Hand-over after the visit to the university hospital's molecular biology laboratories.

They need an adjustable single-channel pipette for 2 to 20 µL, for technicians who pipette for hours at a stretch. We expect to sell 50,000 a year.

What they ask for:
- Any volume from 2 to 20 µL, readable to 0.2 µL or finer, without batteries. The setting must not creep in use, and turning it should take no more than 40 N mm.
- Errors within ISO 8655-2: at 20 µL, 0.20 µL systematic and 0.10 µL random.
- One-handed use, without having to grip hard. Dispensing takes under 10 N. A further press clears the last drop; it must be felt as a step of at least 10 N, and stay under 30 N. The button must survive a 35 N push at the bottom.
- The used tip is thrown off by the same hand, untouched, with 25 N or less.
- It takes their standard 200 µL tips: 51 mm long, 6.9 mm outside at the rim, socket 5.2 mm at the mouth, narrowing 0.07 mm per mm for 10 mm.
- It reaches into narrow tubes: no thicker than 10 mm for 45 mm above the tip's rim.
- Without tip, at most 250 mm long, 65 mm wide and 25 mm thick, since pipettes hang side by side on their racks. At most 80 g.
- Their own workshop cleans the wetted end and corrects the volume by at least 1 µL either way, without changing the reading.
- Rooms at 15 to 40 °C; wiped with 70% ethanol. The whole instrument need not be steam sterilised.

We have what any laboratory instrument maker has: sheet metal, lathes, mills, grinding, moulding presses, printing, bonding and clean assembly, with outside suppliers for castings, ceramics, glass, seals, springs, electronics, coatings and sintered parts.

---

**What 20 µL asks of the mechanism**

At 20 µL the permitted systematic error is 0.20 µL. The piston's diameter therefore decides how much axial play we can afford, and everything between the stops and the cylinder counts. The loads are the 35 N push on the button, the thumb on the ejector, and the tip being pushed on and off.

**Decisions**

1. **A 1.8 mm piston with an 8 mm stroke.** Its area is 2.545 mm², so it sweeps 20.4 µL. The 2% excess allows for the stretch of the air cushion.
   - A 3 mm piston needs only 2.8 mm of stroke, but 0.1 mm of play then costs 0.71 µL instead of 0.25 µL.
   - A 1 mm piston needs 25.5 mm, three times the thumb's travel at every press. It also raises the button by 17.5 mm, more than half of the 31 mm that the length limit leaves.

2. **The setting moves the rest position, not the dispensing stop.** A spindle screws down through a travelling nut that rests under a ledge in the handle. The piston always ends its stroke at the same level. If the lower stop moved instead, a 2 µL setting would leave 7.2 mm × 2.545 = 18.3 µL of extra air over the liquid.
   - The thread is M5 x 0.4, so one turn is 1.02 µL and the range takes 18 turns.
   - The screw runs half a turn past each end before solid stops meet.

3. **A three-ring counter driven directly by the spindle.** A scale along the stem would have to show 90 steps of 0.2 µL in 7.2 mm, or 0.08 mm each.
   - The spindle's 6.35 mm hexagon slides through the tenths ring and turns it.
   - Once a turn, two carry teeth move an eight-tooth pinion by 90°, which moves the twenty-tooth units ring by 36°, one figure. A second pinion drives the tens ring.
   - Between carries, long pinion teeth ride on the driving drum and lock the next ring.
   - A click spring drops into ten notches, one each 0.1 µL, and holds the setting.
   - Each drum has ten figures, 3 mm high and stamped about 0.1 mm deep, since plain marks would show the clicks but not the volume. They read up the handle from tens to tenths, the tenths in yellow and the others in white.

4. **Hook in front, ejector behind, counter window at the side.** The hook lets the pipette hang on the index finger. With the ejector housing turned to the side, the thickness would be at least 11.1 + 16.6 = 27.7 mm, over the limit of 25.

5. **Two stops that the thumb can tell apart.** The stem's shoulder lands on a sleeve held up by a preloaded spring. More force carries the sleeve 2 mm down to the ledge. With a shear modulus of 73,000 N/mm²:
   - The return spring has 0.29 N/mm and gives 3.9 N at rest, 6.2 N at the first stop and 6.8 N at the bottom.
   - The blow-out spring has 1.29 N/mm and 11 mm of preload, so it adds 14.2 N at once and 16.8 N at the bottom.

6. **Calibration at the first stop.** The sleeve rests under a ring nut with an M16 x 1 thread. Turning it shifts the stop by 2.5 µL a turn and leaves the counter alone. An O-ring in its groove provides drag, so it keeps its place.

7. **A cylinder that cannot float.** The stops sit in the handle, the cylinder on an inner body. An M20 x 1 retaining nut clamps this body against a shoulder, with an estimated 100 N.

8. **A fixed seal and a loose piston.** The rod enters the bore through an O-ring of 1 mm cord. The gap is (3.5 − 1.8)/2 = 0.85 mm, a squeeze of 15%. A sprung support presses on the ring, so the rod cannot drag it to and fro. The piston only bears against the spindle's foot, so it comes away with the cone for cleaning.

9. **A slim lower end.** The seal sits inside the narrow cone, 50 mm above the nose, and the wider return spring stays above the slim part. The ejector collar round the cone is 8.7 mm at most over its tube.

10. **Nose and ejector.** The nose is 4.75 mm at its end and widens at the tip's own taper. Seated 7 mm deep, the socket there measures 5.2 − 0.49 = 4.71 mm, which leaves 0.04 mm of press. The ejector travels 9 mm: the collar meets the rim after 1.9 mm, and the press is gone 0.04/0.07 = 0.6 mm later. A pawl on the pusher takes the spring's return, so the collar can be unlatched without releasing the pusher.

**How the pieces are made at 50,000 a year**

- **Handle, stem, pusher: moulded ABS.** It is light and stable enough, since the whole instrument isn't steamed. The handle's two threads are tapped after moulding. The ejector channel is drafted both ways from a throat.
- **Inner body, retaining nut: moulded PBT-GF30,** stiff for the clamped joint. The inner body is moulded round the axle.
- **Travelling nut, sleeve, calibration nut, pinions, click spring, bush, seal support: moulded acetal,** for sliding without oil. The travelling nut is drilled and tapped, because its 0.4 mm pitch is too fine to mould.
- **Counter rings: moulded PA6,** a different plastic from the pinions they run on. Their figures are hot-stamped with coloured foil after moulding, as figures moulded into the side of a drum would need slides.
- **Cap, hook cover, collar: moulded PP,** which tolerates their snap fits. **Window: clear PC.**
- **Cone: moulded PVDF** on polished pins, with no parting line on the taper.
- **Spindle: 303 hexagon bar,** sawn, turned and milled. **Piston rod: 316 wire,** cut and ground, then moulded into an acetal head.
- **Springs:** coiled from stainless 301.
- **Service key: moulded PA6-GF30,** with a fork for the calibration nut, a jaw for the cone and a tooth for the collar's latch.
- On the inner body, stem, travelling nut, sleeve, piston head, bush and seal support, the gate sits on a flat, off the round rims that fit.

**Bought in:** two O-rings (FKM seal, EPDM drag ring), an M2 screw with an M2.5 washer, a porous filter and the tips.

**Putting it together**

1. Run the travelling nut onto the spindle and slide both up into the handle.
2. From above, fit blow-out spring, sleeve, and calibration nut with its drag ring. Press on the stem, then fit washer, screw and cap.
3. Stack rings and pinions on the inner body, timed to 20.0, and press the click spring on the axle. Slide the unit up over the spindle, whose foot has a lead-in, and tighten the retaining nut.
4. Snap in window and hook cover.
5. Load the cone with O-ring, support, seal spring, bush, return spring and piston; screw it in.
6. Drop in the ejector spring, push in the pusher, and latch the collar from below.
7. Fit filter and tip, then leak-test and calibrate by weighing.

**Check against the customer's list**

| Target | Verdict |
|---|---|
| 2 to 20 µL | Met: strokes of 0.8 to 8 mm |
| Readable to 0.2 µL | Met: the clicks are 0.1 µL apart, and each brings its own figure to the window |
| Setting torque 40 N mm, no creep | To be tested; estimated peak 31 to 37 N mm, so the margin is thin |
| ISO 8655-2 | To be tested by weighing |
| Dispensing under 10 N | Met by calculation: 6.2 N plus about 1 N of seal drag, to be measured |
| Step of 10 N, total under 30 N | Met by calculation: 13.2 N with the calibration nut raised by 0.75 mm; about 25 N at the bottom |
| 35 N push | To be tested, above all the stop ledge; the stem's shoulder sees only 35 N / 20.6 mm² = 1.7 MPa |
| One hand, no hard grip | To be tested with users; the hook hangs on the index finger, and the thumb works button and ejector |
| Ejection 25 N | Missed so far: estimated 19 to 31 N for a fully seated tip, depending on friction. Before release the cone's nose must grip over less than the present 7 mm; ejection and leak tests have to settle the length, since a shorter grip may leak or let the tip wobble |
| Standard tip | Fits by its sizes; grip and leak tightness to be tested |
| 10 mm thick for 45 mm | Met: 8.7 mm for about 55 mm |
| 250 x 65 x 25 mm | Met: 219 mm with the filter, 57.7 and 22.2 mm |
| 80 g | Estimated 68 g with the key; to be weighed |
| Correction of 1 µL | Met: 1.9 µL for three quarters of a turn |
| Workshop cleaning | Met: the key releases collar and cone |
| 15 to 40 °C, ethanol | To be tested, above all on ABS and PC |
| 50,000 a year | Suits moulding and bar work; not costed |

Two changes required before release are not yet in the model: its nose still has the 7 mm grip, and its carry gears still have too little overlap once all play is taken up.

**Trade-offs I accept, and one point still open**

- More press on the tip seals better but ejects harder.
- Calibrating the stop down by 0.75 mm leaves 1.25 mm of blow-out, or 3.2 µL.
- No stop ends the calibration nut's upward travel, so it can be screwed right out.
- Not accepted but still open: the small carry gears have no overlap to spare in mesh. Once all play (0.15 mm) is taken up, their contact ratio falls from 1.2 to about 1.0. Before release, the fits on post and axle and the centre distance must be worked out with their tolerances to keep it above 1.

design.py (build123d, millimetres) builds the pieces and their assembly, and ends with product, the parts list, where each made piece names the folder of its shop programs. Its other words: bodies: what moves as one, the first standing still; joins: how the copies of a body hold; joints: a tree, each at 0 in the pose drawn; holds_by: the pair that keeps a setting, or hand, or load; loose: taken away before the rest moves; stops: copies that meet at the end of a range; couples: gears, screws, belts and cables; followers: pushed along until they touch; springs: their two ends; order: each copy with the way it comes from, and how far; show: about six seconds of the product at work; stands: false if it is held, hung or bolted down; beside: lies by the product; prop: only held or worked on; pushed: stays until it is moved on; bends: pressed aside as the other moves; limbs: a latch, tab or flap that bends as part of its piece; yearly: how many are made in a year; spec: the ratings, loads, sizes and flows of such a product. Part 1 of 2:

FILE: design.py
"""Adjustable single-channel air-displacement pipette, 2 to 20 µL, set to 20.0, with its tip."""
from math import acos, cos, degrees, pi, radians, sin, tan

from build123d import *


DRAFT, DRAFT_ANGLE = 0.01, 0.57  # 1 in 100 on bores and walls
SHUT_OFF = 3  # degrees of lean on edges where the two halves of a mould meet
UP = (Align.CENTER, Align.CENTER, Align.MIN)

# Metering: 1.02 µL swept a turn, 20.4 µL a full stroke
ROD_D, ROD_L, ROD_IN_HEAD = 1.8, 76, 14
PITCH, STROKE, BLOW_OUT, TURNS, SPARE_TURN = 0.4, 8, 2, 18, 0.5
SCREW_D, HEX_AF, SPIGOT_D, SQUARE, SPIGOT_L = 5, 6.35, 4.4, 3.2, 7.4
SETTING, OVERRUN = TURNS * PITCH, SPARE_TURN * PITCH  # the screw runs on past 20 and 2 µL to its stops

# Handle. Levels are heights above its foot
FOOT = 123.5
BODY_R, FLAT_Y, FLAT_W, REAR_X, REAR_W = 11.6, 11.1, 7, 9.75, 14.6
TOP, TOP_SLOPE = 112.3, 9
HOUSING_TOP, HOUSING_X, HOUSING_W, HOUSING_TAPER, HOUSING_WALL = 93.5, 16.6, 12.5, 0.017, 1.4
CHANNEL_X, SLOT_W = 10.7, 9.2
THROAT, FUNNEL, MOUTH_WALL = 40, 1.5, 1  # the ejector channel is narrowest at its throat
WINDOW, WINDOW_L, WINDOW_W = 39.5, 21.6, 5.6
PANE_LAP, PANE_T, PRONG_W = 0.75, 1, 1.05
HOOK_X, HOOK_R, HOOK_END, HOOK_W = -18.3, 14.5, 102.1, 14
FINGER_X, FINGER, FINGER_R, FINGER_CROWN = -20.6, 96.5, 12, 4.2
COVER_X, COVER_L, COVER_W, COVER_T = -19.2, 19.2, 11.4, 0.8
LATCH, LATCH_L, LATCH_W, LATCH_ROOM = 109.6, 3.2, 3, 0.2  # the cover's catch, and the room past its barbs
SEAT, DISC, SHOULDER, BORE_R, DECK, CEILING = 2, 10.5, 12.5, 8.95, 28, 55.5
FOOT_D, FOOT_PITCH, FOOT_TAPPED, RETAINER_THREAD_L = 20, 1, 9.5, 6  # the retaining nut clamps the disc on the shoulder
LEDGE, LEDGE_T, LEDGE_HOLE = 89, 2, 8
CAL, CAL_H, CAL_D, CAL_PITCH, CAL_THREAD_L = 102.5, 8, 16, 1, 5.2
CAL_THREAD, DRAG_D, DRAG, DRAG_W = CAL - 1.5, 14.5, 6.55, 1.3  # the drag ring, above the nut's foot
SPRING_X, SPRING_SEAT, EJECT_STOP, BLOCK_X, BLOCK_W = 11.8, 66, 80, 13.5, 5.6
PAWL, PAWL_X, PAWL_L, PAWL_W = 64, 12.7, 12, 4.8  # the ejector's upper stop

# Plunger
CAP, CAP_H, CAP_D, CAP_TURN = 124.7, 7.8, 17.4, 3
STEM_D, HEAD_D, HEAD, HEAD_H = 10, 13.6, 125.8, 5.1
SPINDLE, NUT_H, SLEEVE_FLOOR, SLEEVE_FLANGE, WASHER_T = 44.5, 12, 1.2, 1.5, 0.5
NUT_FLAT, SLEEVE_FLAT, DISC_FLAT = 7.5, 7, 9  # flats that keep the gates off rims that fit
STEM_FLAT, PISTON_FLAT, BUSH_FLAT, SUPPORT_FLAT = 6.2, 3.4, 2.7, 1.5  # these leave 0.5 or more for the stub of the gate
SLEEVE = LEDGE + LEDGE_T + BLOW_OUT
STEM = LEDGE + SETTING + OVERRUN
STEM_FLOOR = SPIGOT_L + 0.2  # the screw clamps the stem on the spindle's shoulder
HEX_LEAD, HEX_LEAD_R = 1.4, 2.8
HEX_L, THREAD_END = LEDGE - NUT_H - OVERRUN - SPINDLE, STEM - SPINDLE  # along the spindle
RELIEF_D, RELIEF_L, TAP_D, TAP_L, TAP_DRILL, TAP_HOLE_L = 4.4, 1.6, 2, 6.5, 1.6, 8.5
PISTON, PISTON_FLANGE = SPINDLE - 16, SPINDLE - 10.5

# Counter: 20-tooth rings, 8-tooth pinions
MODULE, RING_TEETH, PINION_TEETH, SHIFT, BACKLASH = 0.7, 20, 8, 0.35, 0.08
AXLE_X, AXLE_D, AXLE_SEAT, AXLE, AXLE_L = MODULE * (RING_TEETH + PINION_TEETH) / 2, 1.5, 1.46, 33, 22
DRUM_R, HUB_R, PINION_R, TEETH_H, CARRY_H, LOCK_H, BAND, STAMP = 7.4, 6, 3.62, 1.2, 1.2, 1, 2.8, 0.12
RING_PITCH = CARRY_H + LOCK_H + BAND + TEETH_H
UNITS = 38.9
TENTHS = UNITS + RING_PITCH
PINION = UNITS - TEETH_H + 0.2
POST_TOP, POST_R, CLICK, CLICK_T, CLICK_R, CLICK_HUB_R, DIGITS = 49.2, 5, 51.2, 4, 8.45, 5, 10
# Strokes of the figures, each by its middle and size: three across, from the top down, then four upright
STROKES = [(0, 1.3, 1.8, 0.4), (0, 0, 1.8, 0.4), (0, -1.3, 1.8, 0.4), (-0.7, 0.65, 0.4, 1.7), (0.7, 0.65, 0.4, 1.7), (-0.7, -0.65, 0.4, 1.7), (0.7, -0.65, 0.4, 1.7)]
FIGURES = ["023456", "46", "01245", "01246", "1346", "01236", "012356", "046", "0123456", "012346"]  # the strokes of 0 to 9

# Lower end. Levels are heights above the nose; tip cone 200 and tip 200
TIP_L, TIP_BORE, TIP_SEATED, NOSE_D, NOSE_TAPER, NOSE_L = 51, 5.2, 7, 4.75, 0.07, 10
NOSE = TIP_L - TIP_SEATED
CONE_SHOULDER = FOOT + SEAT - NOSE
CONE_D, CONE_PITCH, CONE_THREAD_L, CONE_PILOT_L, AIR_D, AIR_WAIST = 10, 1, 8, 3, 2.7, 24
SEAL, SEAL_BORE, SEAL_H, CORD, SUPPORT_H = 50, 3.5, 1.4, 1, 4
SEAL_W = 1.16  # the cord's width when squeezed 15%
BUSH, BUSH_FLANGE, BUSH_SPIGOT = 71, 2, 2

# Ejector
EJECT, EJECT_GAP, TIP_OFF = 9, 1.9, 20
PAD, PAD_X, PAD_W = 105, 24.7, 14
PUSHER_INSET, PUSHER_WALL, SHANK = HOUSING_WALL + 0.3, 1.15, THROAT + EJECT  # the shank runs through the throat
COLLAR, COLLAR_TUBE, COLLAR_CUP = TIP_L + EJECT_GAP, 54.1, 60.5
RIM, BARB, TAB_W, HEEL_X, HEEL_H = 1.6, 5.7, 4.4, 13.5, 2  # the collar's rim, and its latch above this
COLLAR_H = FOOT + RIM - COLLAR
KEY_L, KEY_T, KEY_R, KEY_SLEEVE, KEY_Y = 50, 3, 7.8, 7.5, 25  # the service key

# Coil springs: wire, outer diameter, active coils, free length, fitted length
RETURN_SPRING = (0.6, 6.3, 22, 54, FOOT + PISTON_FLANGE - NOSE - BUSH - BUSH_FLANGE)
BLOW_OUT_SPRING = (1, 14.3, 3, 21, CAL - SLEEVE_FLANGE - LEDGE - LEDGE_T)
SEAL_SPRING = (0.35, 3.5, 12, 21, BUSH - BUSH_SPIGOT - SEAL - SEAL_W - SUPPORT_H)
EJECTOR_SPRING = (0.35, 3.2, 26, 31, EJECT_STOP + EJECT - SPRING_SEAT)


def polar(r, angle):
    return r * cos(radians(angle)), r * sin(radians(angle))


def outline(*points, on=Plane.XZ):
    """A face through points: (r, z) of a round piece, or a side view."""
    with BuildSketch(on) as sketch:
        with BuildLine():
            Polyline(*points, close=True)
        make_face()
    return sketch.sketch


def rim(faces):
    """The edges round a patch of faces."""
    edges = [edge for face in faces for edge in face.edges()]
    return [edge for edge in edges if edges.count(edge) == 1]


def top_at(x):
    return TOP - x * tan(radians(TOP_SLOPE))


def bore_r(level):
    return BORE_R - DRAFT * (level - SHOULDER)


def channel_x(level):
    """The ejector channel's front. Beside the pinion slot it leans out to the throat, and from there falls back to the foot."""
    lean = tan(radians(SHUT_OFF)) * (CEILING - min(max(level, THROAT), CEILING))
    return CHANNEL_X - DRAFT * max(level, CEILING) + lean - DRAFT * max(THROAT - level, 0)


def trough(level, front, inset, r):
    """A section of the ejector housing, or of what lies inset within it."""
    back, half = HOUSING_X + HOUSING_TAPER * level - inset, HOUSING_W / 2 + DRAFT * level - inset
    with BuildSketch(Plane.XY.offset(level)) as sketch:
        Polygon((front, -half), (back - 0.1, -half + 0.08), (back, 0), (back - 0.1, half - 0.08), (front, half), align=None)
        fillet(sketch.vertices().group_by(Axis.X)[1], r)
    return sketch.sketch


def hook_side(lift):
    """Side view of all that lies under the handle's top, raised by lift."""
    centre = Vector(HOOK_X, top_at(HOOK_X) - HOOK_R / cos(radians(TOP_SLOPE)))
    crest, left = (centre + polar(HOOK_R + lift, a) for a in (90 - TOP_SLOPE, 180))
    far = crest + polar(50, -TOP_SLOPE)
    with BuildSketch(Plane.XZ) as sketch:
        with BuildLine():
            RadiusArc(left, crest, HOOK_R + lift)
            Polyline(crest, far, (far.X, -1), (left.X, -1), left)
        make_face()
    return sketch.sketch


def finger_room(lift):
    """The saddle under the hook, raised by lift."""
    with BuildPart() as room:
        for side in (-1.4, 0, 1.4):
            with BuildSketch(Plane.XZ.offset(side * HOOK_W / 2)):
                with Locations((FINGER_X + 0.45 * side**2, FINGER + lift + FINGER_CROWN * side**2)):
                    Circle(FINGER_R)
        loft()
    return room.part


def hook_body():
    with BuildPart() as hook:
        with BuildSketch(Plane.XY.offset(HOOK_END)) as plan:
            edge = [(-33, 6.2), (-22, HOOK_W / 2), (-10, HOOK_W / 2), (-6.5, 9.35)]  # it flares into the handle
            Polygon(*((x, -y) for x, y in edge), *edge[::-1], align=None)
            for (x, _), r in zip(edge, (4.5, 60, 6)):
                fillet(plan.vertices().filter_by_position(Axis.X, x - 0.01, x + 0.01), r)
        extrude(amount=15)
        add(finger_room(0), mode=Mode.SUBTRACT)
    return hook.part


def hook_pocket():
    with BuildPart() as pocket:
        with BuildSketch(Plane.XY.offset(107)):
            with Locations((-18.5, 0)):
                RectangleRounded(16.2, 9.4, 1.2)
        extrude(amount=10, taper=-1)
        add(finger_room(2.4), mode=Mode.SUBTRACT)
    return pocket.part


def block_plan():
    """The block that holds the ejector spring, at the level of the pawl's catch."""
    return outline((9.4, -BLOCK_W / 2), (BLOCK_X, -BLOCK_W / 2), (BLOCK_X, BLOCK_W / 2), (9.4, BLOCK_W / 2), on=Plane.XY.offset(PAWL))


def make_handle(tapped=True):
    with BuildPart() as handle:
        with BuildSketch():
            Circle(BODY_R)
            Rectangle(2 * BODY_R, 2 * FLAT_Y, mode=Mode.INTERSECT)
            split(bisect_by=Plane.YZ, keep=Keep.BOTTOM)
            Polygon((0, -FLAT_Y), (FLAT_W / 2, -FLAT_Y), (REAR_X, -REAR_W / 2), (REAR_X, REAR_W / 2), (FLAT_W / 2, FLAT_Y), (0, FLAT_Y), align=None)
        extrude(amount=TOP + 5)
        add(hook_body())
        extrude(hook_side(0), amount=15, both=True, mode=Mode.INTERSECT)
        fillet([e for e in rim(handle.faces().filter_by(lambda f: f.normal_at().Z > 0.1)) if e.center().Z > HOOK_END + 0.1], 0.6)
        loft([trough(level, REAR_X - 1, 0, 2.5) for level in (0, HOUSING_TOP)])
        chamfer(handle.faces().sort_by(Axis.Z)[0].edges().filter_by(lambda e: e.center().X < REAR_X - 0.1), 0.4)
        chamfer(handle.edges().filter_by_position(Axis.Z, HOUSING_TOP - 0.01, HOUSING_TOP + 0.01).filter_by(lambda e: e.center().X > REAR_X + 0.1), 0.4)
        # Bore with the inner body's shoulder, the stop ledge, and threads for the retaining and calibration nuts
        revolve(outline((0, 0), (9.53, 0), (9.41, SHOULDER), (BORE_R, SHOULDER), (bore_r(LEDGE), LEDGE), (LEDGE_HOLE / 2, LEDGE),
                        (LEDGE_HOLE / 2, LEDGE + LEDGE_T), (7.4, LEDGE + LEDGE_T), (7.56, CAL + CAL_THREAD_L),
                        (8.15, CAL + CAL_THREAD_L), (8.3, TOP + 3), (0, TOP + 3)), Axis.Z, mode=Mode.SUBTRACT)
        if tapped:
            Cylinder(FOOT_D / 2, FOOT_TAPPED, align=UP, mode=Mode.SUBTRACT)
            with Locations((0, 0, CAL_THREAD)):
                Cylinder(CAL_D / 2, CAL_H, align=UP, mode=Mode.SUBTRACT)
        rib = ((LEDGE - 20, 7.8, 0.25), (LEDGE - 16, 6.76, 0.89), (LEDGE, 6.6, 1.05))
        for turn in (90, 270):  # pointed guide ribs of the travelling nut
            loft([Rot(Z=turn) * outline((x, -w), (8.8, -w), (8.8, w), (x, w), on=Plane.XY.offset(level)) for level, x, w in rib], ruled=True)
        # Ejector channel, drafted both ways from its throat, and pinion slot with a lead-in for the collar
        mouth = trough(0, channel_x(0), MOUTH_WALL, 1.5)
        throat = Pos(Z=THROAT) * trough(0, channel_x(THROAT), MOUTH_WALL + DRAFT * THROAT, 1.1)
        loft([mouth, throat, *(trough(level, channel_x(level), HOUSING_WALL, 1.1) for level in (THROAT + FUNNEL, CEILING, HOUSING_TOP))], ruled=True, mode=Mode.SUBTRACT)
        extrude(outline((REAR_X, HOUSING_TOP), (12, HOUSING_TOP), (12, TOP), (REAR_X - 0.2, TOP)), amount=10, both=True, mode=Mode.SUBTRACT)
        edge = [(6.4, SLOT_W / 2 + 1), (8.8, SLOT_W / 2), (12, SLOT_W / 2)]  # the slot flares into the bore
        extrude(outline(*((x, -y) for x, y in edge), *edge[::-1], on=Plane.XY), amount=CEILING, taper=DRAFT_ANGLE, mode=Mode.SUBTRACT)
        extrude(outline((0, -5.1), (12, -5.1), (12, 5.1), (0, 5.1), on=Plane.XY), amount=SEAT, taper=25, mode=Mode.SUBTRACT)
        # Block with a rebate for the pusher's pawl, and a slit pocket that guides the ejector spring
        extrude(block_plan(), amount=EJECT_STOP - PAWL, taper=DRAFT_ANGLE)
        extrude(block_plan(), amount=CEILING - PAWL, taper=-SHUT_OFF)
        extrude(outline((PAWL_X - 0.25, CEILING), (14.5, CEILING), (14.5, PAWL), (PAWL_X - 0.15, PAWL)), amount=BLOCK_W / 2 + 1, both=True, mode=Mode.SUBTRACT)
        with BuildSketch(Plane.XY.offset(SPRING_SEAT)):
            with Locations((SPRING_X, 0)):
                Circle(EJECTOR_SPRING[1] / 2 + 0.1)
                Rectangle(2.5, 2.4, align=(Align.MIN, Align.CENTER))
        extrude(amount=EJECT_STOP - SPRING_SEAT, taper=-DRAFT_ANGLE, mode=Mode.SUBTRACT)
        # Counter window in a bevelled recess
        with BuildSketch(Plane.XZ.offset(FLAT_Y)):
            with Locations((0, WINDOW)):
                Rectangle(WINDOW_W + 2.8, WINDOW_L + 3)
        extrude(amount=-PANE_T, taper=30, mode=Mode.SUBTRACT)
        with BuildSketch(Plane.XZ.offset(7.5)):
            with Locations((0, WINDOW)):
                Rectangle(WINDOW_W, WINDOW_L)
        extrude(amount=4, mode=Mode.SUBTRACT)
        # Cored hook with the cover's catch
        add(hook_pocket(), mode=Mode.SUBTRACT)
        with Locations((FINGER_X, 0, LATCH)):
            Box(LATCH_L, LATCH_W, 6, mode=Mode.SUBTRACT)
        with Locations((FINGER_X, 0, LATCH - 1)):
            Box(LATCH_L + 1.2, HOOK_W + 1, 2, mode=Mode.SUBTRACT)
    return handle.part


def cover_side(lift):
    return Pos(-FINGER_X, 0, -LATCH) * hook_side(lift)


def make_hook_cover():
    x, root = LATCH_L / 2 - 0.03, 5.6
    with BuildPart() as cover:
        extrude(cover_side(COVER_T), amount=7, both=True)
        extrude(cover_side(0), amount=7, both=True, mode=Mode.SUBTRACT)
        with BuildSketch():
            with Locations((COVER_X - FINGER_X, 0)):
                RectangleRounded(COVER_L, COVER_W, 1.5)
        extrude(amount=10, both=True, mode=Mode.INTERSECT)
        fillet(rim(cover.faces().filter_by(lambda f: f.normal_at().Z > 0.1)), 0.35)
        leg = outline((x - 0.9, -1), (x - 0.1, -1), (x + 0.4, -LATCH_ROOM - 0.15), (x + 0.4, -LATCH_ROOM), (x, -LATCH_ROOM), (x, root), (x - 0.9, root))
        for turn in (0, 180):  # barbed legs
            extrude(Rot(Z=turn) * leg, amount=LATCH_W / 2 - 0.1, both=True)
    return cover.part


def make_window():
    """The pane laps the opening all round. Four corner prongs, clear of the figures, enter as it bows and hook behind the bore."""
    end = WINDOW_L / 2 - 0.05
    with BuildPart() as window:
        for side in (1, -1):
            r = bore_r(WINDOW + side * end)
            prong = ((10.9, end - 1), (10.9, end), (r, end), (r, end + 0.5), (r - 0.25, end + 0.5), (r - 0.85, end - 0.05), (r - 0.85, end - 1))
            revolve(outline(*((x, side * z) for x, z in prong)), Axis.Z)
        with BuildSketch(Plane.XZ):
            with GridLocations(WINDOW_W - 0.1 - PRONG_W, 0, 2, 1):
                Rectangle(PRONG_W, 2 * WINDOW_L)
        extrude(amount=FLAT_Y, mode=Mode.INTERSECT)
        with Locations((0, PANE_T / 2 - FLAT_Y, 0)):
            Box(WINDOW_W + 2 * PANE_LAP, PANE_T, WINDOW_L + 2 * PANE_LAP)
    return window.part


def make_inner_body():
    """Carries the counter on its post and the cone in its thread. Disc and deck centre it in the handle."""
    disc, shoulder, deck, top, threaded = DISC - SEAT, SHOULDER - SEAT, DECK - SEAT, POST_TOP - SEAT, CONE_THREAD_L + 1.5
    deck_r = bore_r(DECK) - 0.07
    with BuildPart() as body:
        revolve(outline((CONE_D / 2, 0), (6.6, 0), (6.7, disc), (9.35, disc), (9.35, shoulder), (8.5, shoulder), (6.2, shoulder + 0.15), (6.2, deck - 2.15), (deck_r, deck - 2), (deck_r, deck - 0.6),
                        (HUB_R, deck), (POST_R + DRAFT * (top - deck), deck), (POST_R, top), (4, top), (4.42, threaded), (CONE_D / 2, threaded)), Axis.Z)
        split(bisect_by=Plane.YZ.offset(-DISC_FLAT))
        # Key in the pinion slot, and the pillar that is moulded round the axle
        extrude(outline((8, -4.42), (10.4, -4.38), (10.4, 4.38), (8, 4.42), on=Plane.XY.offset(disc)), amount=shoulder - disc - 0.1)
        with BuildSketch(Plane.XY.offset(deck - 1.9)):
            with Locations((AXLE_X, 0)):
                Circle(1.9)
        extrude(amount=PINION - DECK + 1.9, taper=0.6)
        add(Pos(AXLE_X, 0, AXLE - SEAT) * make_axle(), mode=Mode.SUBTRACT)
    return body.part


def make_retaining_nut():
    """Clamps the inner body in the handle, so that the cylinder can't move against the piston's stops."""
    r, h = FOOT_D / 2, DISC - SEAT
    with BuildPart() as nut:
        revolve(outline((6.8, 0), (r - 0.6, 0), (r, 0.6), (r, RETAINER_THREAD_L - 0.6), (9.35, RETAINER_THREAD_L), (9.3, h), (7.9, h), (7.8, 1.8), (6.8, 1.8)), Axis.Z)
        with PolarLocations(6.6, 4, 45):  # notches for a face spanner
            Box(2, 2.5, 2, align=UP, mode=Mode.SUBTRACT)
    return nut.part


def tooth(count, shift, root, tip):
    """An involute tooth along X, at 20 degrees pressure angle."""
    base = MODULE * count / 2 * cos(radians(20))
    involute = lambda r: tan(acos(base / r)) - acos(base / r)
    half = (pi / 2 + 2 * shift * tan(radians(20)) - BACKLASH / MODULE) / count + involute(MODULE * count / 2)
    flank = [polar(r, degrees(half - involute(r))) for r in (base, (2 * base + tip) / 3, tip)]
    foot = polar(root - 0.2, degrees(half))
    with BuildSketch() as sketch:
        with BuildLine():
            Line(foot, flank[0])
            ThreePointArc(*flank)
            mirror(about=Plane.XZ)
            for x, y in (foot, flank[2]):
                Line((x, y), (x, -y))
        make_face()
    return sketch.sketch


def figures(middle, shown):
    """The hot-stamped figures of a drum. They read upward, and the one shown faces the window at 20.0."""
    with BuildPart() as stamp:
        for figure, strokes in enumerate(FIGURES):
            turn = 360 / DIGITS * (shown - figure) - 90
            with BuildSketch(Plane(origin=(*polar(DRUM_R - 0.4, turn), middle), x_dir=(0, 0, 1), z_dir=(*polar(1, turn), 0))):
                for stroke in strokes:
                    x, y, w, h = STROKES[int(stroke)]
                    with Locations((x, y)):
                        Rectangle(w, h)
            extrude(amount=0.8)
        with Locations((0, 0, middle)):  # an even depth round the drum
            Cylinder(DRUM_R - STAMP, BAND, mode=Mode.SUBTRACT)
    return stamp.part


def digit_ring(level, drum_top, shown, drives, driven):
    step, foot = 360 / RING_TEETH, CARRY_H * drives
    waist, top = foot + LOCK_H * drives, drum_top + TEETH_H * driven
    cog = tooth(RING_TEETH, -SHIFT, HUB_R, DRUM_R - 0.02)
    bore = POST_R + 0.1 + DRAFT * (POST_TOP - level)
    with BuildPart() as ring:
        Cylinder(HUB_R, top, align=UP)
        with BuildSketch(Plane.XY.offset(foot)):
            Circle(DRUM_R + 0.1 * (not drives))
        extrude(amount=drum_top - foot, taper=DRAFT_ANGLE)
        if drives:  # carry teeth, with the notch between them that frees the pinion
            with BuildSketch(Plane.XY.offset(foot)):
                Polygon((0, 0), polar(8, step / 2), polar(8, step * 1.5), align=None)
                Circle(HUB_R, mode=Mode.SUBTRACT)
            extrude(amount=LOCK_H, mode=Mode.SUBTRACT)
            with BuildSketch(Plane.XY.offset(0.1)):
                with PolarLocations(0, 2, step / 2, 2 * step):
                    add(cog)
            extrude(amount=waist - 0.1)
        if driven:
            with BuildSketch(Plane.XY.offset(drum_top)):
                with PolarLocations(0, RING_TEETH, step / 2):
                    add(cog)
            extrude(amount=TEETH_H - 0.1)
        add(figures((waist if drives else drum_top - BAND) + BAND / 2, shown), mode=Mode.SUBTRACT)
        with BuildSketch():
            Circle(bore)
        extrude(amount=min(top, POST_TOP + 0.2 - level), taper=DRAFT_ANGLE, mode=Mode.SUBTRACT)
    return ring.part


def make_tenths_ring():
    drum_top, floor = CLICK - 0.1 - TENTHS, POST_TOP + 0.2 - TENTHS
    with BuildPart() as ring:
        add(digit_ring(TENTHS, drum_top, 0, True, False))
        with BuildSketch(Plane.XY.offset(drum_top)):  # hub with a click notch for each figure
            Circle(CLICK_HUB_R)
            with PolarLocations(CLICK_HUB_R - 0.67, DIGITS, 90):
                Polygon((0, 0), polar(1.3, -50), polar(1.3, 50), align=None, mode=Mode.SUBTRACT)
        extrude(amount=CLICK_T + 0.1)
        with BuildSketch():  # hexagon hole with a funnel for the spindle
            RegularPolygon(HEX_AF / 2 + 0.08, 6, major_radius=False)
        extrude(amount=drum_top + 2 * CLICK_T, mode=Mode.SUBTRACT)
        revolve(outline((0, floor), (4.1, floor), (3.2, floor + HEX_LEAD), (0, floor + HEX_LEAD)), Axis.Z, mode=Mode.SUBTRACT)
    return ring.part


def make_units_ring():
    return digit_ring(UNITS, RING_PITCH - TEETH_H, 0, True, True)


def make_tens_ring():
    return digit_ring(DECK, UNITS - DECK - TEETH_H, 2, False, True)


def make_pinion():
    """Eight teeth; every second one is longer and locks on the drum above."""
    root, short = 2.2, TEETH_H + CARRY_H - 0.4
    cog = tooth(PINION_TEETH, SHIFT, root, PINION_R)
    with BuildPart() as pinion:
        for start, height in ((0, short), (45, short + LOCK_H)):
            with BuildSketch():
                Circle(root)
                with PolarLocations(0, PINION_TEETH // 2, start):
                    add(cog)
            extrude(amount=height)
        Cylinder(1.7, RING_PITCH, align=UP)
        Cylinder(AXLE_D / 2 + 0.05, RING_PITCH, align=UP, mode=Mode.SUBTRACT)
    return pinion.part


def make_axle():
    with BuildPart() as axle:
        Cylinder(AXLE_D / 2, AXLE_L, align=UP)
    return axle.part


def make_click_spring():
    """Two arms whose noses are drawn 0.2 into the notches. Pressed on the axle, it closes the counter."""
    inner = CLICK_HUB_R + 0.3
    with BuildPart() as spring:
        with BuildSketch():
            Circle(CLICK_R)
            with Locations((8, 0)):
                Rectangle(4, SLOT_W - 1.3)
            with Locations((AXLE_X, 0)):
                Circle(2)
            Circle(CLICK_R - 1.1, mode=Mode.SUBTRACT)
            with PolarLocations(inner, 2, 90):
                Circle(0.9)
        extrude(amount=CLICK_T)
        for turn in (-10, 170):
            revolve(Rot(Z=turn) * outline((inner, 0), (inner + 1.1, 0), (inner + 1.1, CLICK_T), (inner, CLICK_T)), Axis.Z, 104)
            revolve(Rot(Z=turn - 40) * outline((inner, 0), (8, 0), (8, CLICK_T), (inner, CLICK_T)), Axis.Z, 40)
        with Locations((AXLE_X, 0, PINION + 2 * RING_PITCH + 0.1 - CLICK)):  # boss over the pinions
            Cylinder(1.7, 2, align=UP)
            Cylinder(AXLE_SEAT / 2, 2 * CLICK_T, align=UP, mode=Mode.SUBTRACT)
    return spring.part


def make_spindle():
    """Hexagon foot with a lead-in, M5 x 0.4 metering thread, and a square spigot."""
    top, r, s = THREAD_END + SPIGOT_L, SCREW_D / 2, SPIGOT_D / 2
    with BuildPart() as spindle:
        with BuildSketch():
            RegularPolygon(HEX_AF / 2, 6, major_radius=False)
        extrude(amount=HEX_L)
        revolve(outline((HEX_LEAD_R, 0), (HEX_LEAD_R + 1, 0), (HEX_LEAD_R + 1, HEX_LEAD)), Axis.Z, mode=Mode.SUBTRACT)
        revolve(outline((0, HEX_L), (RELIEF_D / 2, HEX_L), (RELIEF_D / 2, HEX_L + RELIEF_L), (r, HEX_L + RELIEF_L), (r, THREAD_END - (r - s)),
                        (s, THREAD_END), (s, top - 0.2), (s - 0.2, top), (TAP_D / 2, top), (TAP_D / 2, top - TAP_L), (TAP_DRILL / 2, top - TAP_L),
                        (TAP_DRILL / 2, top - TAP_HOLE_L), (0, top - TAP_HOLE_L - 0.48)), Axis.Z)
        with BuildSketch(Plane.XY.offset(THREAD_END)):
            Circle(r)
            Rectangle(SQUARE, SQUARE, mode=Mode.SUBTRACT)
        extrude(amount=SPIGOT_L, mode=Mode.SUBTRACT)
    return spindle.part


def make_travelling_nut(bore=SCREW_D, draft=0):
    with BuildPart() as nut:
        revolve(outline((bore / 2, 0), (4.2, 0), (4.3, NUT_H - 3), (7.9, NUT_H - 3), (7.9, NUT_H), (bore / 2 + draft * NUT_H, NUT_H)), Axis.Z)
        with PolarLocations(8, 2, 90):
            Box(3.1, 2.3, NUT_H, align=UP, mode=Mode.SUBTRACT)
        split(bisect_by=Plane.YZ.offset(NUT_FLAT), keep=Keep.BOTTOM)
    return nut.part


def make_stop_sleeve():
    h = CAL - SLEEVE
    with BuildPart() as sleeve:
        revolve(outline((LEDGE_HOLE / 2, 0), (5.95, 0), (6.04, h - SLEEVE_FLANGE), (7.32, h - SLEEVE_FLANGE), (7.32, h), (5.6, h), (5.19, h - 0.7), (5.1, SLEEVE_FLOOR),
                        (LEDGE_HOLE / 2, SLEEVE_FLOOR)), Axis.Z)
        split(bisect_by=Plane.YZ.offset(SLEEVE_FLAT), keep=Keep.BOTTOM)
    return sleeve.part


def make_calibration_nut():
    r, groove = CAL_D / 2, DRAG_D / 2 + 0.13
    with BuildPart() as nut:  # with the groove for its drag ring
        revolve(outline((5.1, 0), (r - 0.6, 0), (r, 0.6), (r, DRAG - DRAG_W / 2), (groove, DRAG - DRAG_W / 2), (groove, DRAG + DRAG_W / 2), (r, DRAG + DRAG_W / 2), (r, CAL_H), (5.19, CAL_H)), Axis.Z)
        with Locations((0, 0, CAL_H)):
            with PolarLocations(5.5, 4):  # slots for an open-sided service key
                Box(2, 1.8, 3, mode=Mode.SUBTRACT)
    return nut.part


def make_stem():
    shoulder, head = SLEEVE + SLEEVE_FLOOR + STROKE - STEM, HEAD - STEM
    top = head + HEAD_H
    with BuildPart() as stem:
        revolve(outline((0, 0), (3.42, 0), (3.5, shoulder), (STEM_D / 2 - 0.25, shoulder), (STEM_D / 2, shoulder + 0.25), (STEM_D / 2, head - 2.5), (6.25, head - 1.7), (6.3, head), (HEAD_D / 2, head),
                        (HEAD_D / 2 - 0.06, top - 0.7), (HEAD_D / 2 - 0.45, top), (4.45, top), (4.35, head), (3.68, head - 2.5), (3.45, STEM_FLOOR), (0, STEM_FLOOR)), Axis.Z)
        with BuildSketch():  # socket, tight on the spindle's square
            RectangleRounded(SQUARE - 0.05, SQUARE - 0.05, 0.1)
        extrude(amount=STEM_FLOOR, mode=Mode.SUBTRACT)
        with Locations((0, 0, top)):  # slot for the cap's rib
            Box(HEAD_D + 1, 1.45, 4, mode=Mode.SUBTRACT)
        flat = outline((STEM_FLAT, head), (HEAD_D, head), (HEAD_D, top), (STEM_FLAT - DRAFT * HEAD_H, top))  # for the gate, inside the cap
        extrude(flat, amount=HEAD_D / 2, both=True, mode=Mode.SUBTRACT)
    return stem.part


def make_button_cap():
    head, r = HEAD - CAP, HEAD_D / 2 + 0.05
    ceiling = head + HEAD_H
    with BuildPart() as cap:
        with BuildSketch(Plane.XZ):
            with BuildLine():
                Polyline((0, CAP_H), (0, 0), (CAP_D / 2 + 0.05, 0), (CAP_D / 2 - 0.1, CAP_H - 2.6))
                RadiusArc((CAP_D / 2 - 0.1, CAP_H - 2.6), (6.7, CAP_H - 0.55), -2.2)
                TangentArc((0, CAP_H), (6.7, CAP_H - 0.55), tangent=(1, 0))
            make_face()
        revolve(axis=Axis.Z)
        with BuildSketch():
            RegularPolygon(CAP_D / 2, 8, rotation=CAP_TURN)
        extrude(amount=CAP_H, taper=1.5, mode=Mode.INTERSECT)
        # Two lugs, ramped both ways, that snap under the stem's head, and the rib that turns it
        revolve(outline((0, 0), (r + 0.02, 0), (r - 0.04, ceiling - 0.7), (r - 0.45, ceiling), (0, ceiling)), Axis.Z, mode=Mode.SUBTRACT)
        lug = outline((r + 0.1, 0), (r, 0), (r - 0.4, 0.55), (r - 0.4, head - 0.42), (r + 0.1, head + 0.18))
        for turn in (100, 280):
            revolve(Rot(Z=turn + CAP_TURN) * lug, Axis.Z, 25)
        with Locations((0, 0, ceiling - 1.8)):
            Box(2 * r + 0.2, 1.2, 2, align=UP)
    return cap.part


def make_piston_rod():
    r = ROD_D / 2
    with BuildPart() as rod:  # lead-in for the seal, groove for the head
        revolve(outline((0, 0), (r - 0.25, 0), (r, 0.8), (r, ROD_L - 4), (r - 0.2, ROD_L - 3.8), (r - 0.2, ROD_L - 2.8), (r, ROD_L - 2.6), (r, ROD_L), (0, ROD_L)), Axis.Z)
    return rod.part


def make_piston_head():
    h, flange = SPINDLE - PISTON, PISTON_FLANGE - PISTON
    with BuildPart() as head:
        revolve(outline((0, 0), (2.35, 0), (2.45, flange), (3.9, flange), (3.9, flange + 1.6), (2.45, flange + 1.6), (2.3, h - 0.6), (1.2, h), (0, h)), Axis.Z)
        split(bisect_by=Plane.YZ.offset(PISTON_FLAT), keep=Keep.BOTTOM)
        add(Pos(0, 0, ROD_IN_HEAD - ROD_L) * make_piston_rod(), mode=Mode.SUBTRACT)
    return head.part


def make_bush():
    with BuildPart() as bush:
        revolve(outline((1, -BUSH_SPIGOT), (2.05, -BUSH_SPIGOT), (2.1, 0), (3.2, 0), (3.2, BUSH_FLANGE), (2.45, BUSH_FLANGE), (2.35, 5), (1.12, 5)), Axis.Z)
        split(bisect_by=Plane.YZ.offset(BUSH_FLAT), keep=Keep.BOTTOM)
    return bush.part


def make_seal_support():
    h = SUPPORT_H
    with BuildPart() as support:  # alike at both ends; it bears on the O-ring, so that the rod can't drag this to and fro
        half = [(0.97, h / 2), (0.99, 0.35), (1.2, 0), (1.68, 0), (1.88, 0.9), (1.9, h / 2)]
        revolve(outline(*half, *((r, h - z) for r, z in half[-2:0:-1])), Axis.Z)
        split(bisect_by=Plane.YZ.offset(SUPPORT_FLAT), keep=Keep.BOTTOM)
    return support.part


def make_tip_cone():
    pilot, hexagon, seat = CONE_SHOULDER + CONE_THREAD_L, CONE_SHOULDER - 7.5, SEAL + SEAL_H
    top = pilot + CONE_PILOT_L
    with BuildPart() as cone:
        with BuildSketch(Plane.XY.offset(CONE_SHOULDER - 2)):  # for the service key
            RegularPolygon(CONE_D / 2, 6, major_radius=False)
        extrude(amount=-5.5, taper=0.6)
        # Nose: tip cone 200
        revolve(outline((0, 0), (NOSE_D / 2, 0), ((NOSE_D + NOSE_TAPER * NOSE_L) / 2, NOSE_L), (3.27, 64), (4.4, 69), (4.9, hexagon), (4.9, CONE_SHOULDER - 2), (6, CONE_SHOULDER - 2),
                        (6, CONE_SHOULDER), (CONE_D / 2, CONE_SHOULDER), (CONE_D / 2, pilot - 0.6), (4.35, pilot), (4.3, top), (0, top)), Axis.Z)
        # Filter seat, air passage, seal seat with a 15 degree lead-in, and spring rooms
        revolve(outline((0, 0), (AIR_D / 2, 0), (AIR_D / 2 - 0.05, 5), (1.12, 6), (0.94, AIR_WAIST), (1.2, SEAL), (SEAL_BORE / 2, SEAL), (SEAL_BORE / 2, seat), (2, seat + 0.95), (2.2, BUSH),
                        (3.3, BUSH), (3.5, top), (0, top)), Axis.Z, mode=Mode.SUBTRACT)
    return cone.part


def egg(level, r, reach):
    """A section of the collar's cup, which reaches out toward the pusher."""
    with BuildSketch(Plane.XY.offset(level)) as sketch:
        with BuildLine():
            CenterArc((0, 0), r, 90, 180)
            EllipticalCenterArc((0, 0), reach, r, start_angle=-90, arc_size=180)
        make_face()
    return sketch.sketch


def make_ejector_collar():
    with BuildPart() as collar:
        revolve(outline((0, 0), (3.3, 0), (3.65, 0.7), (4.36, COLLAR_TUBE + 1), (0, COLLAR_TUBE + 1)), Axis.Z)
        loft([egg(COLLAR_TUBE - 0.4, 4.15, 4.2), egg(COLLAR_CUP, 7.25, 10.9), egg(COLLAR_H, 7.38, 11.05)], ruled=True)
        # Arm with a barbed tab, and two heels behind the pusher's legs that keep the barb in its eye
        with BuildSketch(Plane.XY.offset(COLLAR_H)):
            with Locations((11, 0)):
                RectangleRounded(7.4, SLOT_W - 0.5, 0.6)
            with Locations((HEEL_X + 1.15, 0)):
                Rectangle(2, TAB_W + 1, mode=Mode.SUBTRACT)
        extrude(amount=-2)
        with BuildSketch(Plane.XY.offset(COLLAR_H)):
            with GridLocations(0, 7.2, 1, 2), Locations((HEEL_X, 0)):
                Rectangle(1, 1.2, align=(Align.MIN, Align.CENTER))
        extrude(amount=HEEL_H)
        tab = outline((HEEL_X - 0.85, 0), (HEEL_X + 0.15, 0), (HEEL_X + 0.15, BARB), (14.5, BARB), (14.5, BARB + 0.6), (13.55, BARB + 2.4), (HEEL_X - 0.55, BARB + 2.4), (HEEL_X - 0.6, BARB))
        extrude(Pos(Z=COLLAR_H) * tab, amount=TAB_W / 2, both=True)
        with BuildSketch(Plane.YZ.offset(10.6)):  # a spigot centres it between the legs
            with Locations((0, COLLAR_H)):
                Polygon((-3.28, 0), (3.28, 0), (3.25, 1.5), (2.3, 3), (-2.3, 3), (-3.25, 1.5), align=None)
        extrude(amount=1.1)
        revolve(outline((0, 0), (2.9, 0), (3.47, COLLAR_TUBE + 2), (0, COLLAR_TUBE + 2)), Axis.Z, mode=Mode.SUBTRACT)
        loft([egg(COLLAR_TUBE, 3.25, 3.3), egg(COLLAR_CUP + 0.4, 6.15, 9.7), egg(COLLAR_H, 6.28, 9.85)], ruled=True, mode=Mode.SUBTRACT)
    return collar.part


def pinion_room(grow):
    """Side view of the relief that lets the pusher pass the pinions."""
    low, high = PINION - 1, PINION + 1.5 * RING_PITCH + EJECT
    return outline((AXLE_X + grow, low - 4), (12 + grow, low), (12 + grow, high), (AXLE_X + grow, high + 4), (5, high + 4), (5, low - 4))


def pawl_side(front, back):
    """Side view of the pusher's pawl, which leans in from the back wall; front and back are measured from its inner face."""
    root = PAWL - PAWL_L
    x = HOUSING_X + HOUSING_TAPER * root - PUSHER_INSET - PUSHER_WALL
    return outline((x + front, root - 1), (x + back, root - 1), (x + back, root), (PAWL_X + back, PAWL), (PAWL_X + front, PAWL), (x + front, root))


def pusher_sections(foot, top, front, inset, r, swell=0.1):
    """The pusher's bar follows the housing's taper, but for its shank, which swells only a little from the foot."""
    shank = Pos(Z=SHANK) * trough(0, front, inset - swell, r)
    return [trough(foot, front, inset, r), shank, *(trough(level, front, inset, r) for level in (SHANK + FUNNEL, top))]


def pusher_front(grow):
    """Side view of the room in front of the pusher, which clears the channel over its whole travel."""
    edge = [(channel_x(0) + 0.45, -20), (channel_x(0) + 0.45, 0), (channel_x(THROAT) + 0.3, SHANK), *((channel_x(level) + 0.3, level) for level in (CEILING + EJECT, 130))]
    return outline((-20, -20), *((x + grow, level) for x, level in edge), (-20, 130))


def make_ejector_pusher():
    with BuildPart() as pusher:
        with BuildSketch(Plane.XY.offset(PAD)) as plan:
            Polygon((8, -PAD_W / 2), (PAD_X, 0.7 - PAD_W / 2), (PAD_X + 0.2, 0), (PAD_X, PAD_W / 2 - 0.7), (8, PAD_W / 2), align=None)
            fillet(plan.vertices().group_by(Axis.X)[1], 4.5)
        extrude(amount=6)
        extrude(outline((8, PAD), (26, PAD + 0.3), (26, PAD + 3.2), (8, PAD + 5.2)), amount=8, both=True, mode=Mode.INTERSECT)
        fillet(pusher.edges().filter_by(lambda e: e.center().X > 9 and e.bounding_box().size.Z < 1.8), 1.3)
        loft(pusher_sections(RIM + 0.15, PAD + 2, 8, PUSHER_INSET, 0.9), ruled=True)
        # Hollow toward the handle, with the wall that bears on the spring and the eye for the collar's barb, which shows under the handle when it is down
        loft(pusher_sections(RIM, PAD + 2.6, 7, PUSHER_INSET + PUSHER_WALL, 0.3, swell=0.2), ruled=True, mode=Mode.SUBTRACT)
        wall = EJECT_STOP + EJECT
        extrude(outline((8, wall + 0.04), (15.9, wall - 0.04), (15.9, wall + 2.3), (8, wall + 2.2)), amount=4.7, both=True)
        with Locations((14.5, 0, RIM + BARB)):
            Box(3, TAB_W + 0.8, 3, align=UP, mode=Mode.SUBTRACT)
        # A pawl in a window of the back wall snaps under the handle's block and takes the spring's return
        with Locations((15, 0, PAWL - PAWL_L)):
            Box(3, PAWL_W + 2, PAWL_L + 1.5, align=UP, mode=Mode.SUBTRACT)
        extrude(pawl_side(0, 1.05), amount=PAWL_W / 2, both=True)
        extrude(pusher_front(0), amount=8, both=True, mode=Mode.SUBTRACT)
        # Legs that stand on the collar's arm, and room for the pinions
        extrude(outline((HEEL_X - 0.8, RIM), (HEEL_X - 0.2, RIM + 1), (HEEL_X - 0.2, RIM + HEEL_H + 0.5), (16, RIM + HEEL_H + 0.6), (16, RIM)), amount=8, both=True, mode=Mode.SUBTRACT)
        extrude(pinion_room(0), amount=8, both=True, mode=Mode.SUBTRACT)
    return pusher.part


def make_service_key():
    """A fork for the calibration nut, a jaw for the cone's hexagon, and a tooth that presses the collar's barb."""
    with BuildPart() as key:
        with BuildSketch():
            Circle(KEY_R)
            Rectangle(KEY_L, 10, align=(Align.MIN, Align.CENTER))
            with Locations((KEY_L, 0)):
                Circle(10.5)
                RegularPolygon(CONE_D / 2 + 0.1, 6, major_radius=False, mode=Mode.SUBTRACT)
                Rectangle(12, CONE_D + 0.2, align=(Align.MIN, Align.CENTER), mode=Mode.SUBTRACT)
        extrude(amount=KEY_T)
        with Locations((KEY_L, 11.5, 0)):
            Box(3.5, 4, 1.3, align=UP)
        Cone(KEY_R, KEY_R - 0.15, KEY_SLEEVE, align=UP)
        with Locations((0, 0, KEY_SLEEVE)):
            Box(1.5, 12.8, 1.4, align=UP)
        with BuildSketch():
            with Locations((-5, 0)):
                SlotCenterToCenter(10, STEM_D + 0.3)
            with Locations((-8, 0)):
                Rectangle(10, 20)
        extrude(amount=10, taper=-DRAFT_ANGLE, mode=Mode.SUBTRACT)
    return key.part


def make_tip():
    """Tip 200, the disposable that the pipette holds."""
    socket = TIP_L - NOSE_L
    with BuildPart() as tip:
        revolve(outline((0.25, 0), (0.55, 0), (1.75, 22), (1.9, 22), (2.55, socket - 4), (2.75, socket), (3.25, socket), (3.35, TIP_L - 1), (3.45, TIP_L - 1), (3.45, TIP_L),
                        (TIP_BORE / 2, TIP_L), ((TIP_BORE - NOSE_TAPER * NOSE_L) / 2, socket), (2.05, socket - 4), (1.35, 22)), Axis.Z)
    return tip.part


def make_filter():
    with BuildPart() as plug:
        revolve(outline((0, -7), (1.5, -7), (1.8, -6.5), (1.8, 0), (AIR_D / 2 + 0.045, 0), (AIR_D / 2 + 0.01, 3.5), (AIR_D / 2 - 0.2, 4), (0, 4)), Axis.Z)
        Cylinder(0.35, 20, mode=Mode.SUBTRACT)
    return plug.part


def make_o_ring():
    with BuildPart() as ring:  # it runs in a film of silicone grease
        Torus((ROD_D + CORD) / 2, CORD / 2)
    return ring.part


def make_drag_ring():
    with BuildPart() as ring:  # locks the calibration nut
        Torus((DRAG_D + CORD) / 2, CORD / 2)
    return ring.part


def make_washer():
    with BuildPart() as washer:  # a size up from its screw, to spread the load on the stem
        Cylinder(3, WASHER_T, align=UP)
        Cylinder(1.35, WASHER_T, align=UP, mode=Mode.SUBTRACT)
    return washer.part


def make_screw():
    with BuildPart() as screw:  # its thread has a locking patch
        revolve(outline((0, -6), (0.75, -6), (1, -5.75), (1, 0), (2, 0), (2, 0.7), (1.2, 1.6), (0, 1.6)), Axis.Z)
        with Locations((0, 0, 1.6)):
            with PolarLocations(0, 2, angular_range=180):
                Box(2, 0.5, 2, mode=Mode.SUBTRACT)
    return screw.part


def coil(wire, outer, coils, free, fitted):
    with BuildPart() as spring:
        Cylinder(outer / 2, fitted, align=UP)
        Cylinder(outer / 2 - wire, fitted, align=UP, mode=Mode.SUBTRACT)
    return spring.part


def make_return_spring():
    return coil(*RETURN_SPRING)


def make_blow_out_spring():
    return coil(*BLOW_OUT_SPRING)


def make_seal_spring():
    return coil(*SEAL_SPRING)


def make_ejector_spring():
    return coil(*EJECTOR_SPRING)


def at(level, x=0, y=0):
    """A place at that level of the handle."""
    return [x, y, FOOT + level]

if __name__ == "__main__":
    pinion = make_pinion()
    assembly = Compound(children=[
        Location(at(0)) * make_handle(),  # Handle-1
        Location(at(LATCH, FINGER_X)) * make_hook_cover(),  # Hook cover-1
        Location(at(WINDOW)) * make_window(),  # Window-1
        Location(at(SEAT)) * make_inner_body(),  # Inner body-1
        Location(at(SEAT)) * make_retaining_nut(),  # Retaining nut-1
        Location(at(DECK)) * make_tens_ring(),  # Tens ring-1
        Location(at(UNITS)) * make_units_ring(),  # Units ring-1
        Location(at(TENTHS)) * make_tenths_ring(),  # Tenths ring-1
        *[Location(at(level, AXLE_X)) * pinion for level in (PINION + RING_PITCH, PINION)],  # Pinion
        Location(at(AXLE, AXLE_X)) * make_axle(),  # Axle-1
        Location(at(CLICK)) * make_click_spring(),  # Click spring-1
        Location(at(SPINDLE)) * make_spindle(),  # Spindle-1
        Location(at(LEDGE - NUT_H)) * make_travelling_nut(),  # Travelling nut-1
        Location(at(LEDGE + LEDGE_T)) * make_blow_out_spring(),  # Blow-out spring-1
        Location(at(SLEEVE)) * make_stop_sleeve(),  # Stop sleeve-1
        Location(at(CAL)) * make_calibration_nut(),  # Calibration nut-1
        Location(at(CAL + DRAG)) * make_drag_ring(),  # Drag ring-1
        Location(at(STEM)) * make_stem(),  # Stem-1
        Location(at(STEM + STEM_FLOOR)) * make_washer(),  # Washer-1
        Location(at(STEM + STEM_FLOOR + WASHER_T)) * make_screw(),  # Screw-1
        Location(at(CAP)) * make_button_cap(),  # Button cap-1
        Location(at(PISTON)) * make_piston_head(),  # Piston head-1
        Location(at(PISTON + ROD_IN_HEAD - ROD_L)) * make_piston_rod(),  # Piston rod-1
        Pos(0, 0, NOSE + BUSH + BUSH_FLANGE) * make_return_spring(),  # Return spring-1
        Pos(0, 0, NOSE + BUSH) * make_bush(),  # Bush-1
        Pos(0, 0, NOSE + SEAL + SEAL_W + SUPPORT_H) * make_seal_spring(),  # Seal spring-1
        Pos(0, 0, NOSE + SEAL + SEAL_W) * make_seal_support(),  # Seal support-1
        Pos(0, 0, NOSE + SEAL + SEAL_W / 2) * make_o_ring(),  # O-ring-1
        Pos(0, 0, NOSE) * make_tip_cone(),  # Tip cone-1
        Pos(0, 0, NOSE) * make_filter(),  # Filter-1
        Location(at(0)) * make_ejector_pusher(),  # Ejector pusher-1
        Location(at(SPRING_SEAT, SPRING_X)) * make_ejector_spring(),  # Ejector spring-1
        Pos(0, 0, COLLAR) * make_ejector_collar(),  # Ejector collar-1
        Pos(0, 0, 0) * make_tip(),  # Tip-1
        Location((0, KEY_Y, 0), (0, 0, 90)) * make_service_key(),  # Service key-1
    ])


def made(name, material, finish, **more):
    return {name: {"folder": name.lower().replace(" ", "_").replace("-", "_"), "material": material, "finish": finish, **more}}


def thread(male, d, pitch, start, end):
    return [{"male": male, "d": d, "pitch": pitch, "from": [0, 0, start], "to": [0, 0, end]}]


def put(copy, way, travel):
    return {"put": [copy], "from": way, "travel": travel}


def act(name, joint, start, end, grip, where, by, curve, source="worked"):
    return {"act": name, "joint": joint, "from": start, "to": end, "grip": grip, "at": where, "hold": "Handle-1", "by": by, "curve": curve, "source": source}


ABOVE, BELOW = [0, 0, 1], [0, 0, -1]
WHITE, DARK, BLACK, STEEL = "#f4f4f4 plastic", "#2e2c2c plastic", "black plastic", "stainless steel"
POM, WIRE = "acetal (POM)", "stainless spring steel 301"
DIAL = [-360 * SPARE_TURN, 360 * (TURNS + SPARE_TURN)]  # 20.5 to 1.5 µL
THUMB, THUMB_PAD = at(CAP + CAP_H), at(PAD + 4, 19)
CLICKS, TAPER, PUMP = ["Click spring-1", "Tenths ring-1"], ["Tip-1", "Tip cone-1"], ["Return spring-1", ["O-ring-1", "Piston rod-1"]]

product = {
    "name": "Adjustable single-channel pipette 2-20 µL",
    "yearly": 50000,
    "stands": False,
    "beside": ["Service key-1"],
    "pieces": {
        **made("Handle", "ABS", WHITE, threads=thread(False, CAL_D, CAL_PITCH, CAL_THREAD, CAL + CAL_THREAD_L) + thread(False, FOOT_D, FOOT_PITCH, 0, FOOT_TAPPED)),
        **made("Hook cover", "PP", "#6a6a6c plastic"),
        **made("Window", "PC", "clear"),
        **made("Inner body", "PBT-GF30", BLACK, threads=thread(False, CONE_D, CONE_PITCH, 0, CONE_THREAD_L + 1.5)),
        **made("Retaining nut", "PBT-GF30", BLACK, threads=thread(True, FOOT_D, FOOT_PITCH, 0, RETAINER_THREAD_L)),
        **made("Tens ring", "PA6", BLACK),
        **made("Units ring", "PA6", BLACK),
        **made("Tenths ring", "PA6", BLACK),
        **made("Pinion", POM, WHITE),
        **made("Axle", "stainless steel 304", STEEL),
        **made("Click spring", POM, WHITE, flexible=True),  # only its two arms bend
        **made("Spindle", "stainless steel 303", STEEL, threads=thread(True, SCREW_D, PITCH, HEX_L + RELIEF_L, THREAD_END)),
        **made("Travelling nut", POM, WHITE, threads=thread(False, SCREW_D, PITCH, 0, NUT_H)),
        **made("Blow-out spring", WIRE, STEEL),
        **made("Stop sleeve", POM, WHITE),
        **made("Calibration nut", POM, WHITE, threads=thread(True, CAL_D, CAL_PITCH, 0, DRAG - DRAG_W / 2)),
        **made("Stem", "ABS", WHITE),
        **made("Button cap", "PP", DARK),
        **made("Piston head", POM, WHITE),
        **made("Piston rod", "stainless steel 316", STEEL),
        **made("Return spring", WIRE, STEEL),
        **made("Bush", POM, BLACK),
        **made("Seal spring", WIRE, STEEL),
        **made("Seal support", POM, WHITE),
        **made("Tip cone", "PVDF", BLACK, threads=thread(True, CONE_D, CONE_PITCH, CONE_SHOULDER, CONE_SHOULDER + CONE_THREAD_L)),
        **made("Ejector pusher", "ABS", DARK),
        **made("Ejector spring", WIRE, STEEL),
        **made("Ejector collar", "PP", DARK),
        **made("Service key", "PA6-GF30", WHITE),
        "Tip": {"bought": "pipette tip 200 µL", "material": "PP medical", "finish": "clear", "grams": 0.3, "prop": True},
        "Washer": {"bought": "ISO7089 M2.5", "finish": STEEL},
        "Screw": {"bought": "ISO7045 M2x6", "finish": STEEL},
        "O-ring": {"bought": f"ORING {ROD_D}x{CORD}", "material": "rubber FKM"},
        "Drag ring": {"bought": f"ORING {DRAG_D}x{CORD}", "material": "rubber EPDM"},
        "Filter": {"bought": "porous PE cone filter 3.6 x 11", "material": "HDPE", "finish": "grey plastic", "grams": 0.05},  # sintered, with open pores
    },
    "bodies": {
        "frame": ["Handle-1"],
        "nut": ["Travelling nut-1"],
        "spindle": ["Spindle-1", "Stem-1", "Washer-1", "Screw-1", "Button cap-1"],
        "piston": ["Piston head-1", "Piston rod-1"],
        "calibration nut": ["Calibration nut-1", "Drag ring-1"],
        "sleeve": ["Stop sleeve-1"],
        "tenths ring": ["Tenths ring-1"],
        "units ring": ["Units ring-1"],
        "tens ring": ["Tens ring-1"],
        "upper pinion": ["Pinion-1"],
        "lower pinion": ["Pinion-2"],
        "ejector": ["Ejector pusher-1", "Ejector collar-1"],
        "tip": ["Tip-1"],
    },
    "joins": [
        ["Hook cover-1", "Handle-1", "snap"],
        ["Window-1", "Handle-1", "snap"],
        ["Inner body-1", "Axle-1", "overmould"],
        ["Click spring-1", "Axle-1", "press"],
        ["Stem-1", "Spindle-1", "press"],
        ["Button cap-1", "Stem-1", "snap"],
        ["Ejector collar-1", "Ejector pusher-1", "snap"],
        ["Piston head-1", "Piston rod-1", "overmould"],
        ["Filter-1", "Tip cone-1", "press"],
    ],
    "joints": [
        # The travel at 20 µL; it is a pitch less for each turn down
        {"name": "plunger", "type": "slide", "on": "frame", "moves": "nut", "at": at(LEDGE), "axis": BELOW, "range": [0, STROKE + BLOW_OUT], "holds_by": "hand"},
        {"name": "volume", "type": "screw", "on": "nut", "moves": "spindle", "at": at(LEDGE), "axis": BELOW, "pitch": PITCH, "range": DIAL, "holds_by": CLICKS},
        {"name": "piston", "type": "slide", "on": "frame", "moves": "piston", "at": at(SPINDLE), "axis": BELOW, "range": [-OVERRUN, STROKE + BLOW_OUT]},
        # The span that is used: no stop ends it, and the nut can be screwed right out
        {"name": "calibration", "type": "screw", "on": "frame", "moves": "calibration nut", "at": at(CAL), "axis": BELOW, "pitch": CAL_PITCH, "range": [-270, 270], "holds_by": ["Drag ring-1", "Handle-1"]},
        {"name": "blow-out", "type": "slide", "on": "frame", "moves": "sleeve", "at": at(SLEEVE), "axis": BELOW, "range": [-0.75 * CAL_PITCH, BLOW_OUT]},
        {"name": "tenths", "type": "hinge", "on": "frame", "moves": "tenths ring", "at": at(TENTHS), "axis": BELOW},
        {"name": "first carry", "type": "hinge", "on": "frame", "moves": "upper pinion", "at": at(PINION + RING_PITCH, AXLE_X), "axis": ABOVE},
        {"name": "units", "type": "hinge", "on": "frame", "moves": "units ring", "at": at(UNITS), "axis": BELOW},
        {"name": "second carry", "type": "hinge", "on": "frame", "moves": "lower pinion", "at": at(PINION, AXLE_X), "axis": ABOVE},
        {"name": "tens", "type": "hinge", "on": "frame", "moves": "tens ring", "at": at(DECK), "axis": BELOW},
        {"name": "eject", "type": "slide", "on": "frame", "moves": "ejector", "at": at(EJECT_STOP, SPRING_X), "axis": BELOW, "range": [0, EJECT]},
        {"name": "tip", "type": "slide", "on": "frame", "moves": "tip", "at": [0, 0, TIP_L], "axis": BELOW, "range": [0, TIP_OFF], "loose": True, "holds_by": TAPER},
    ],
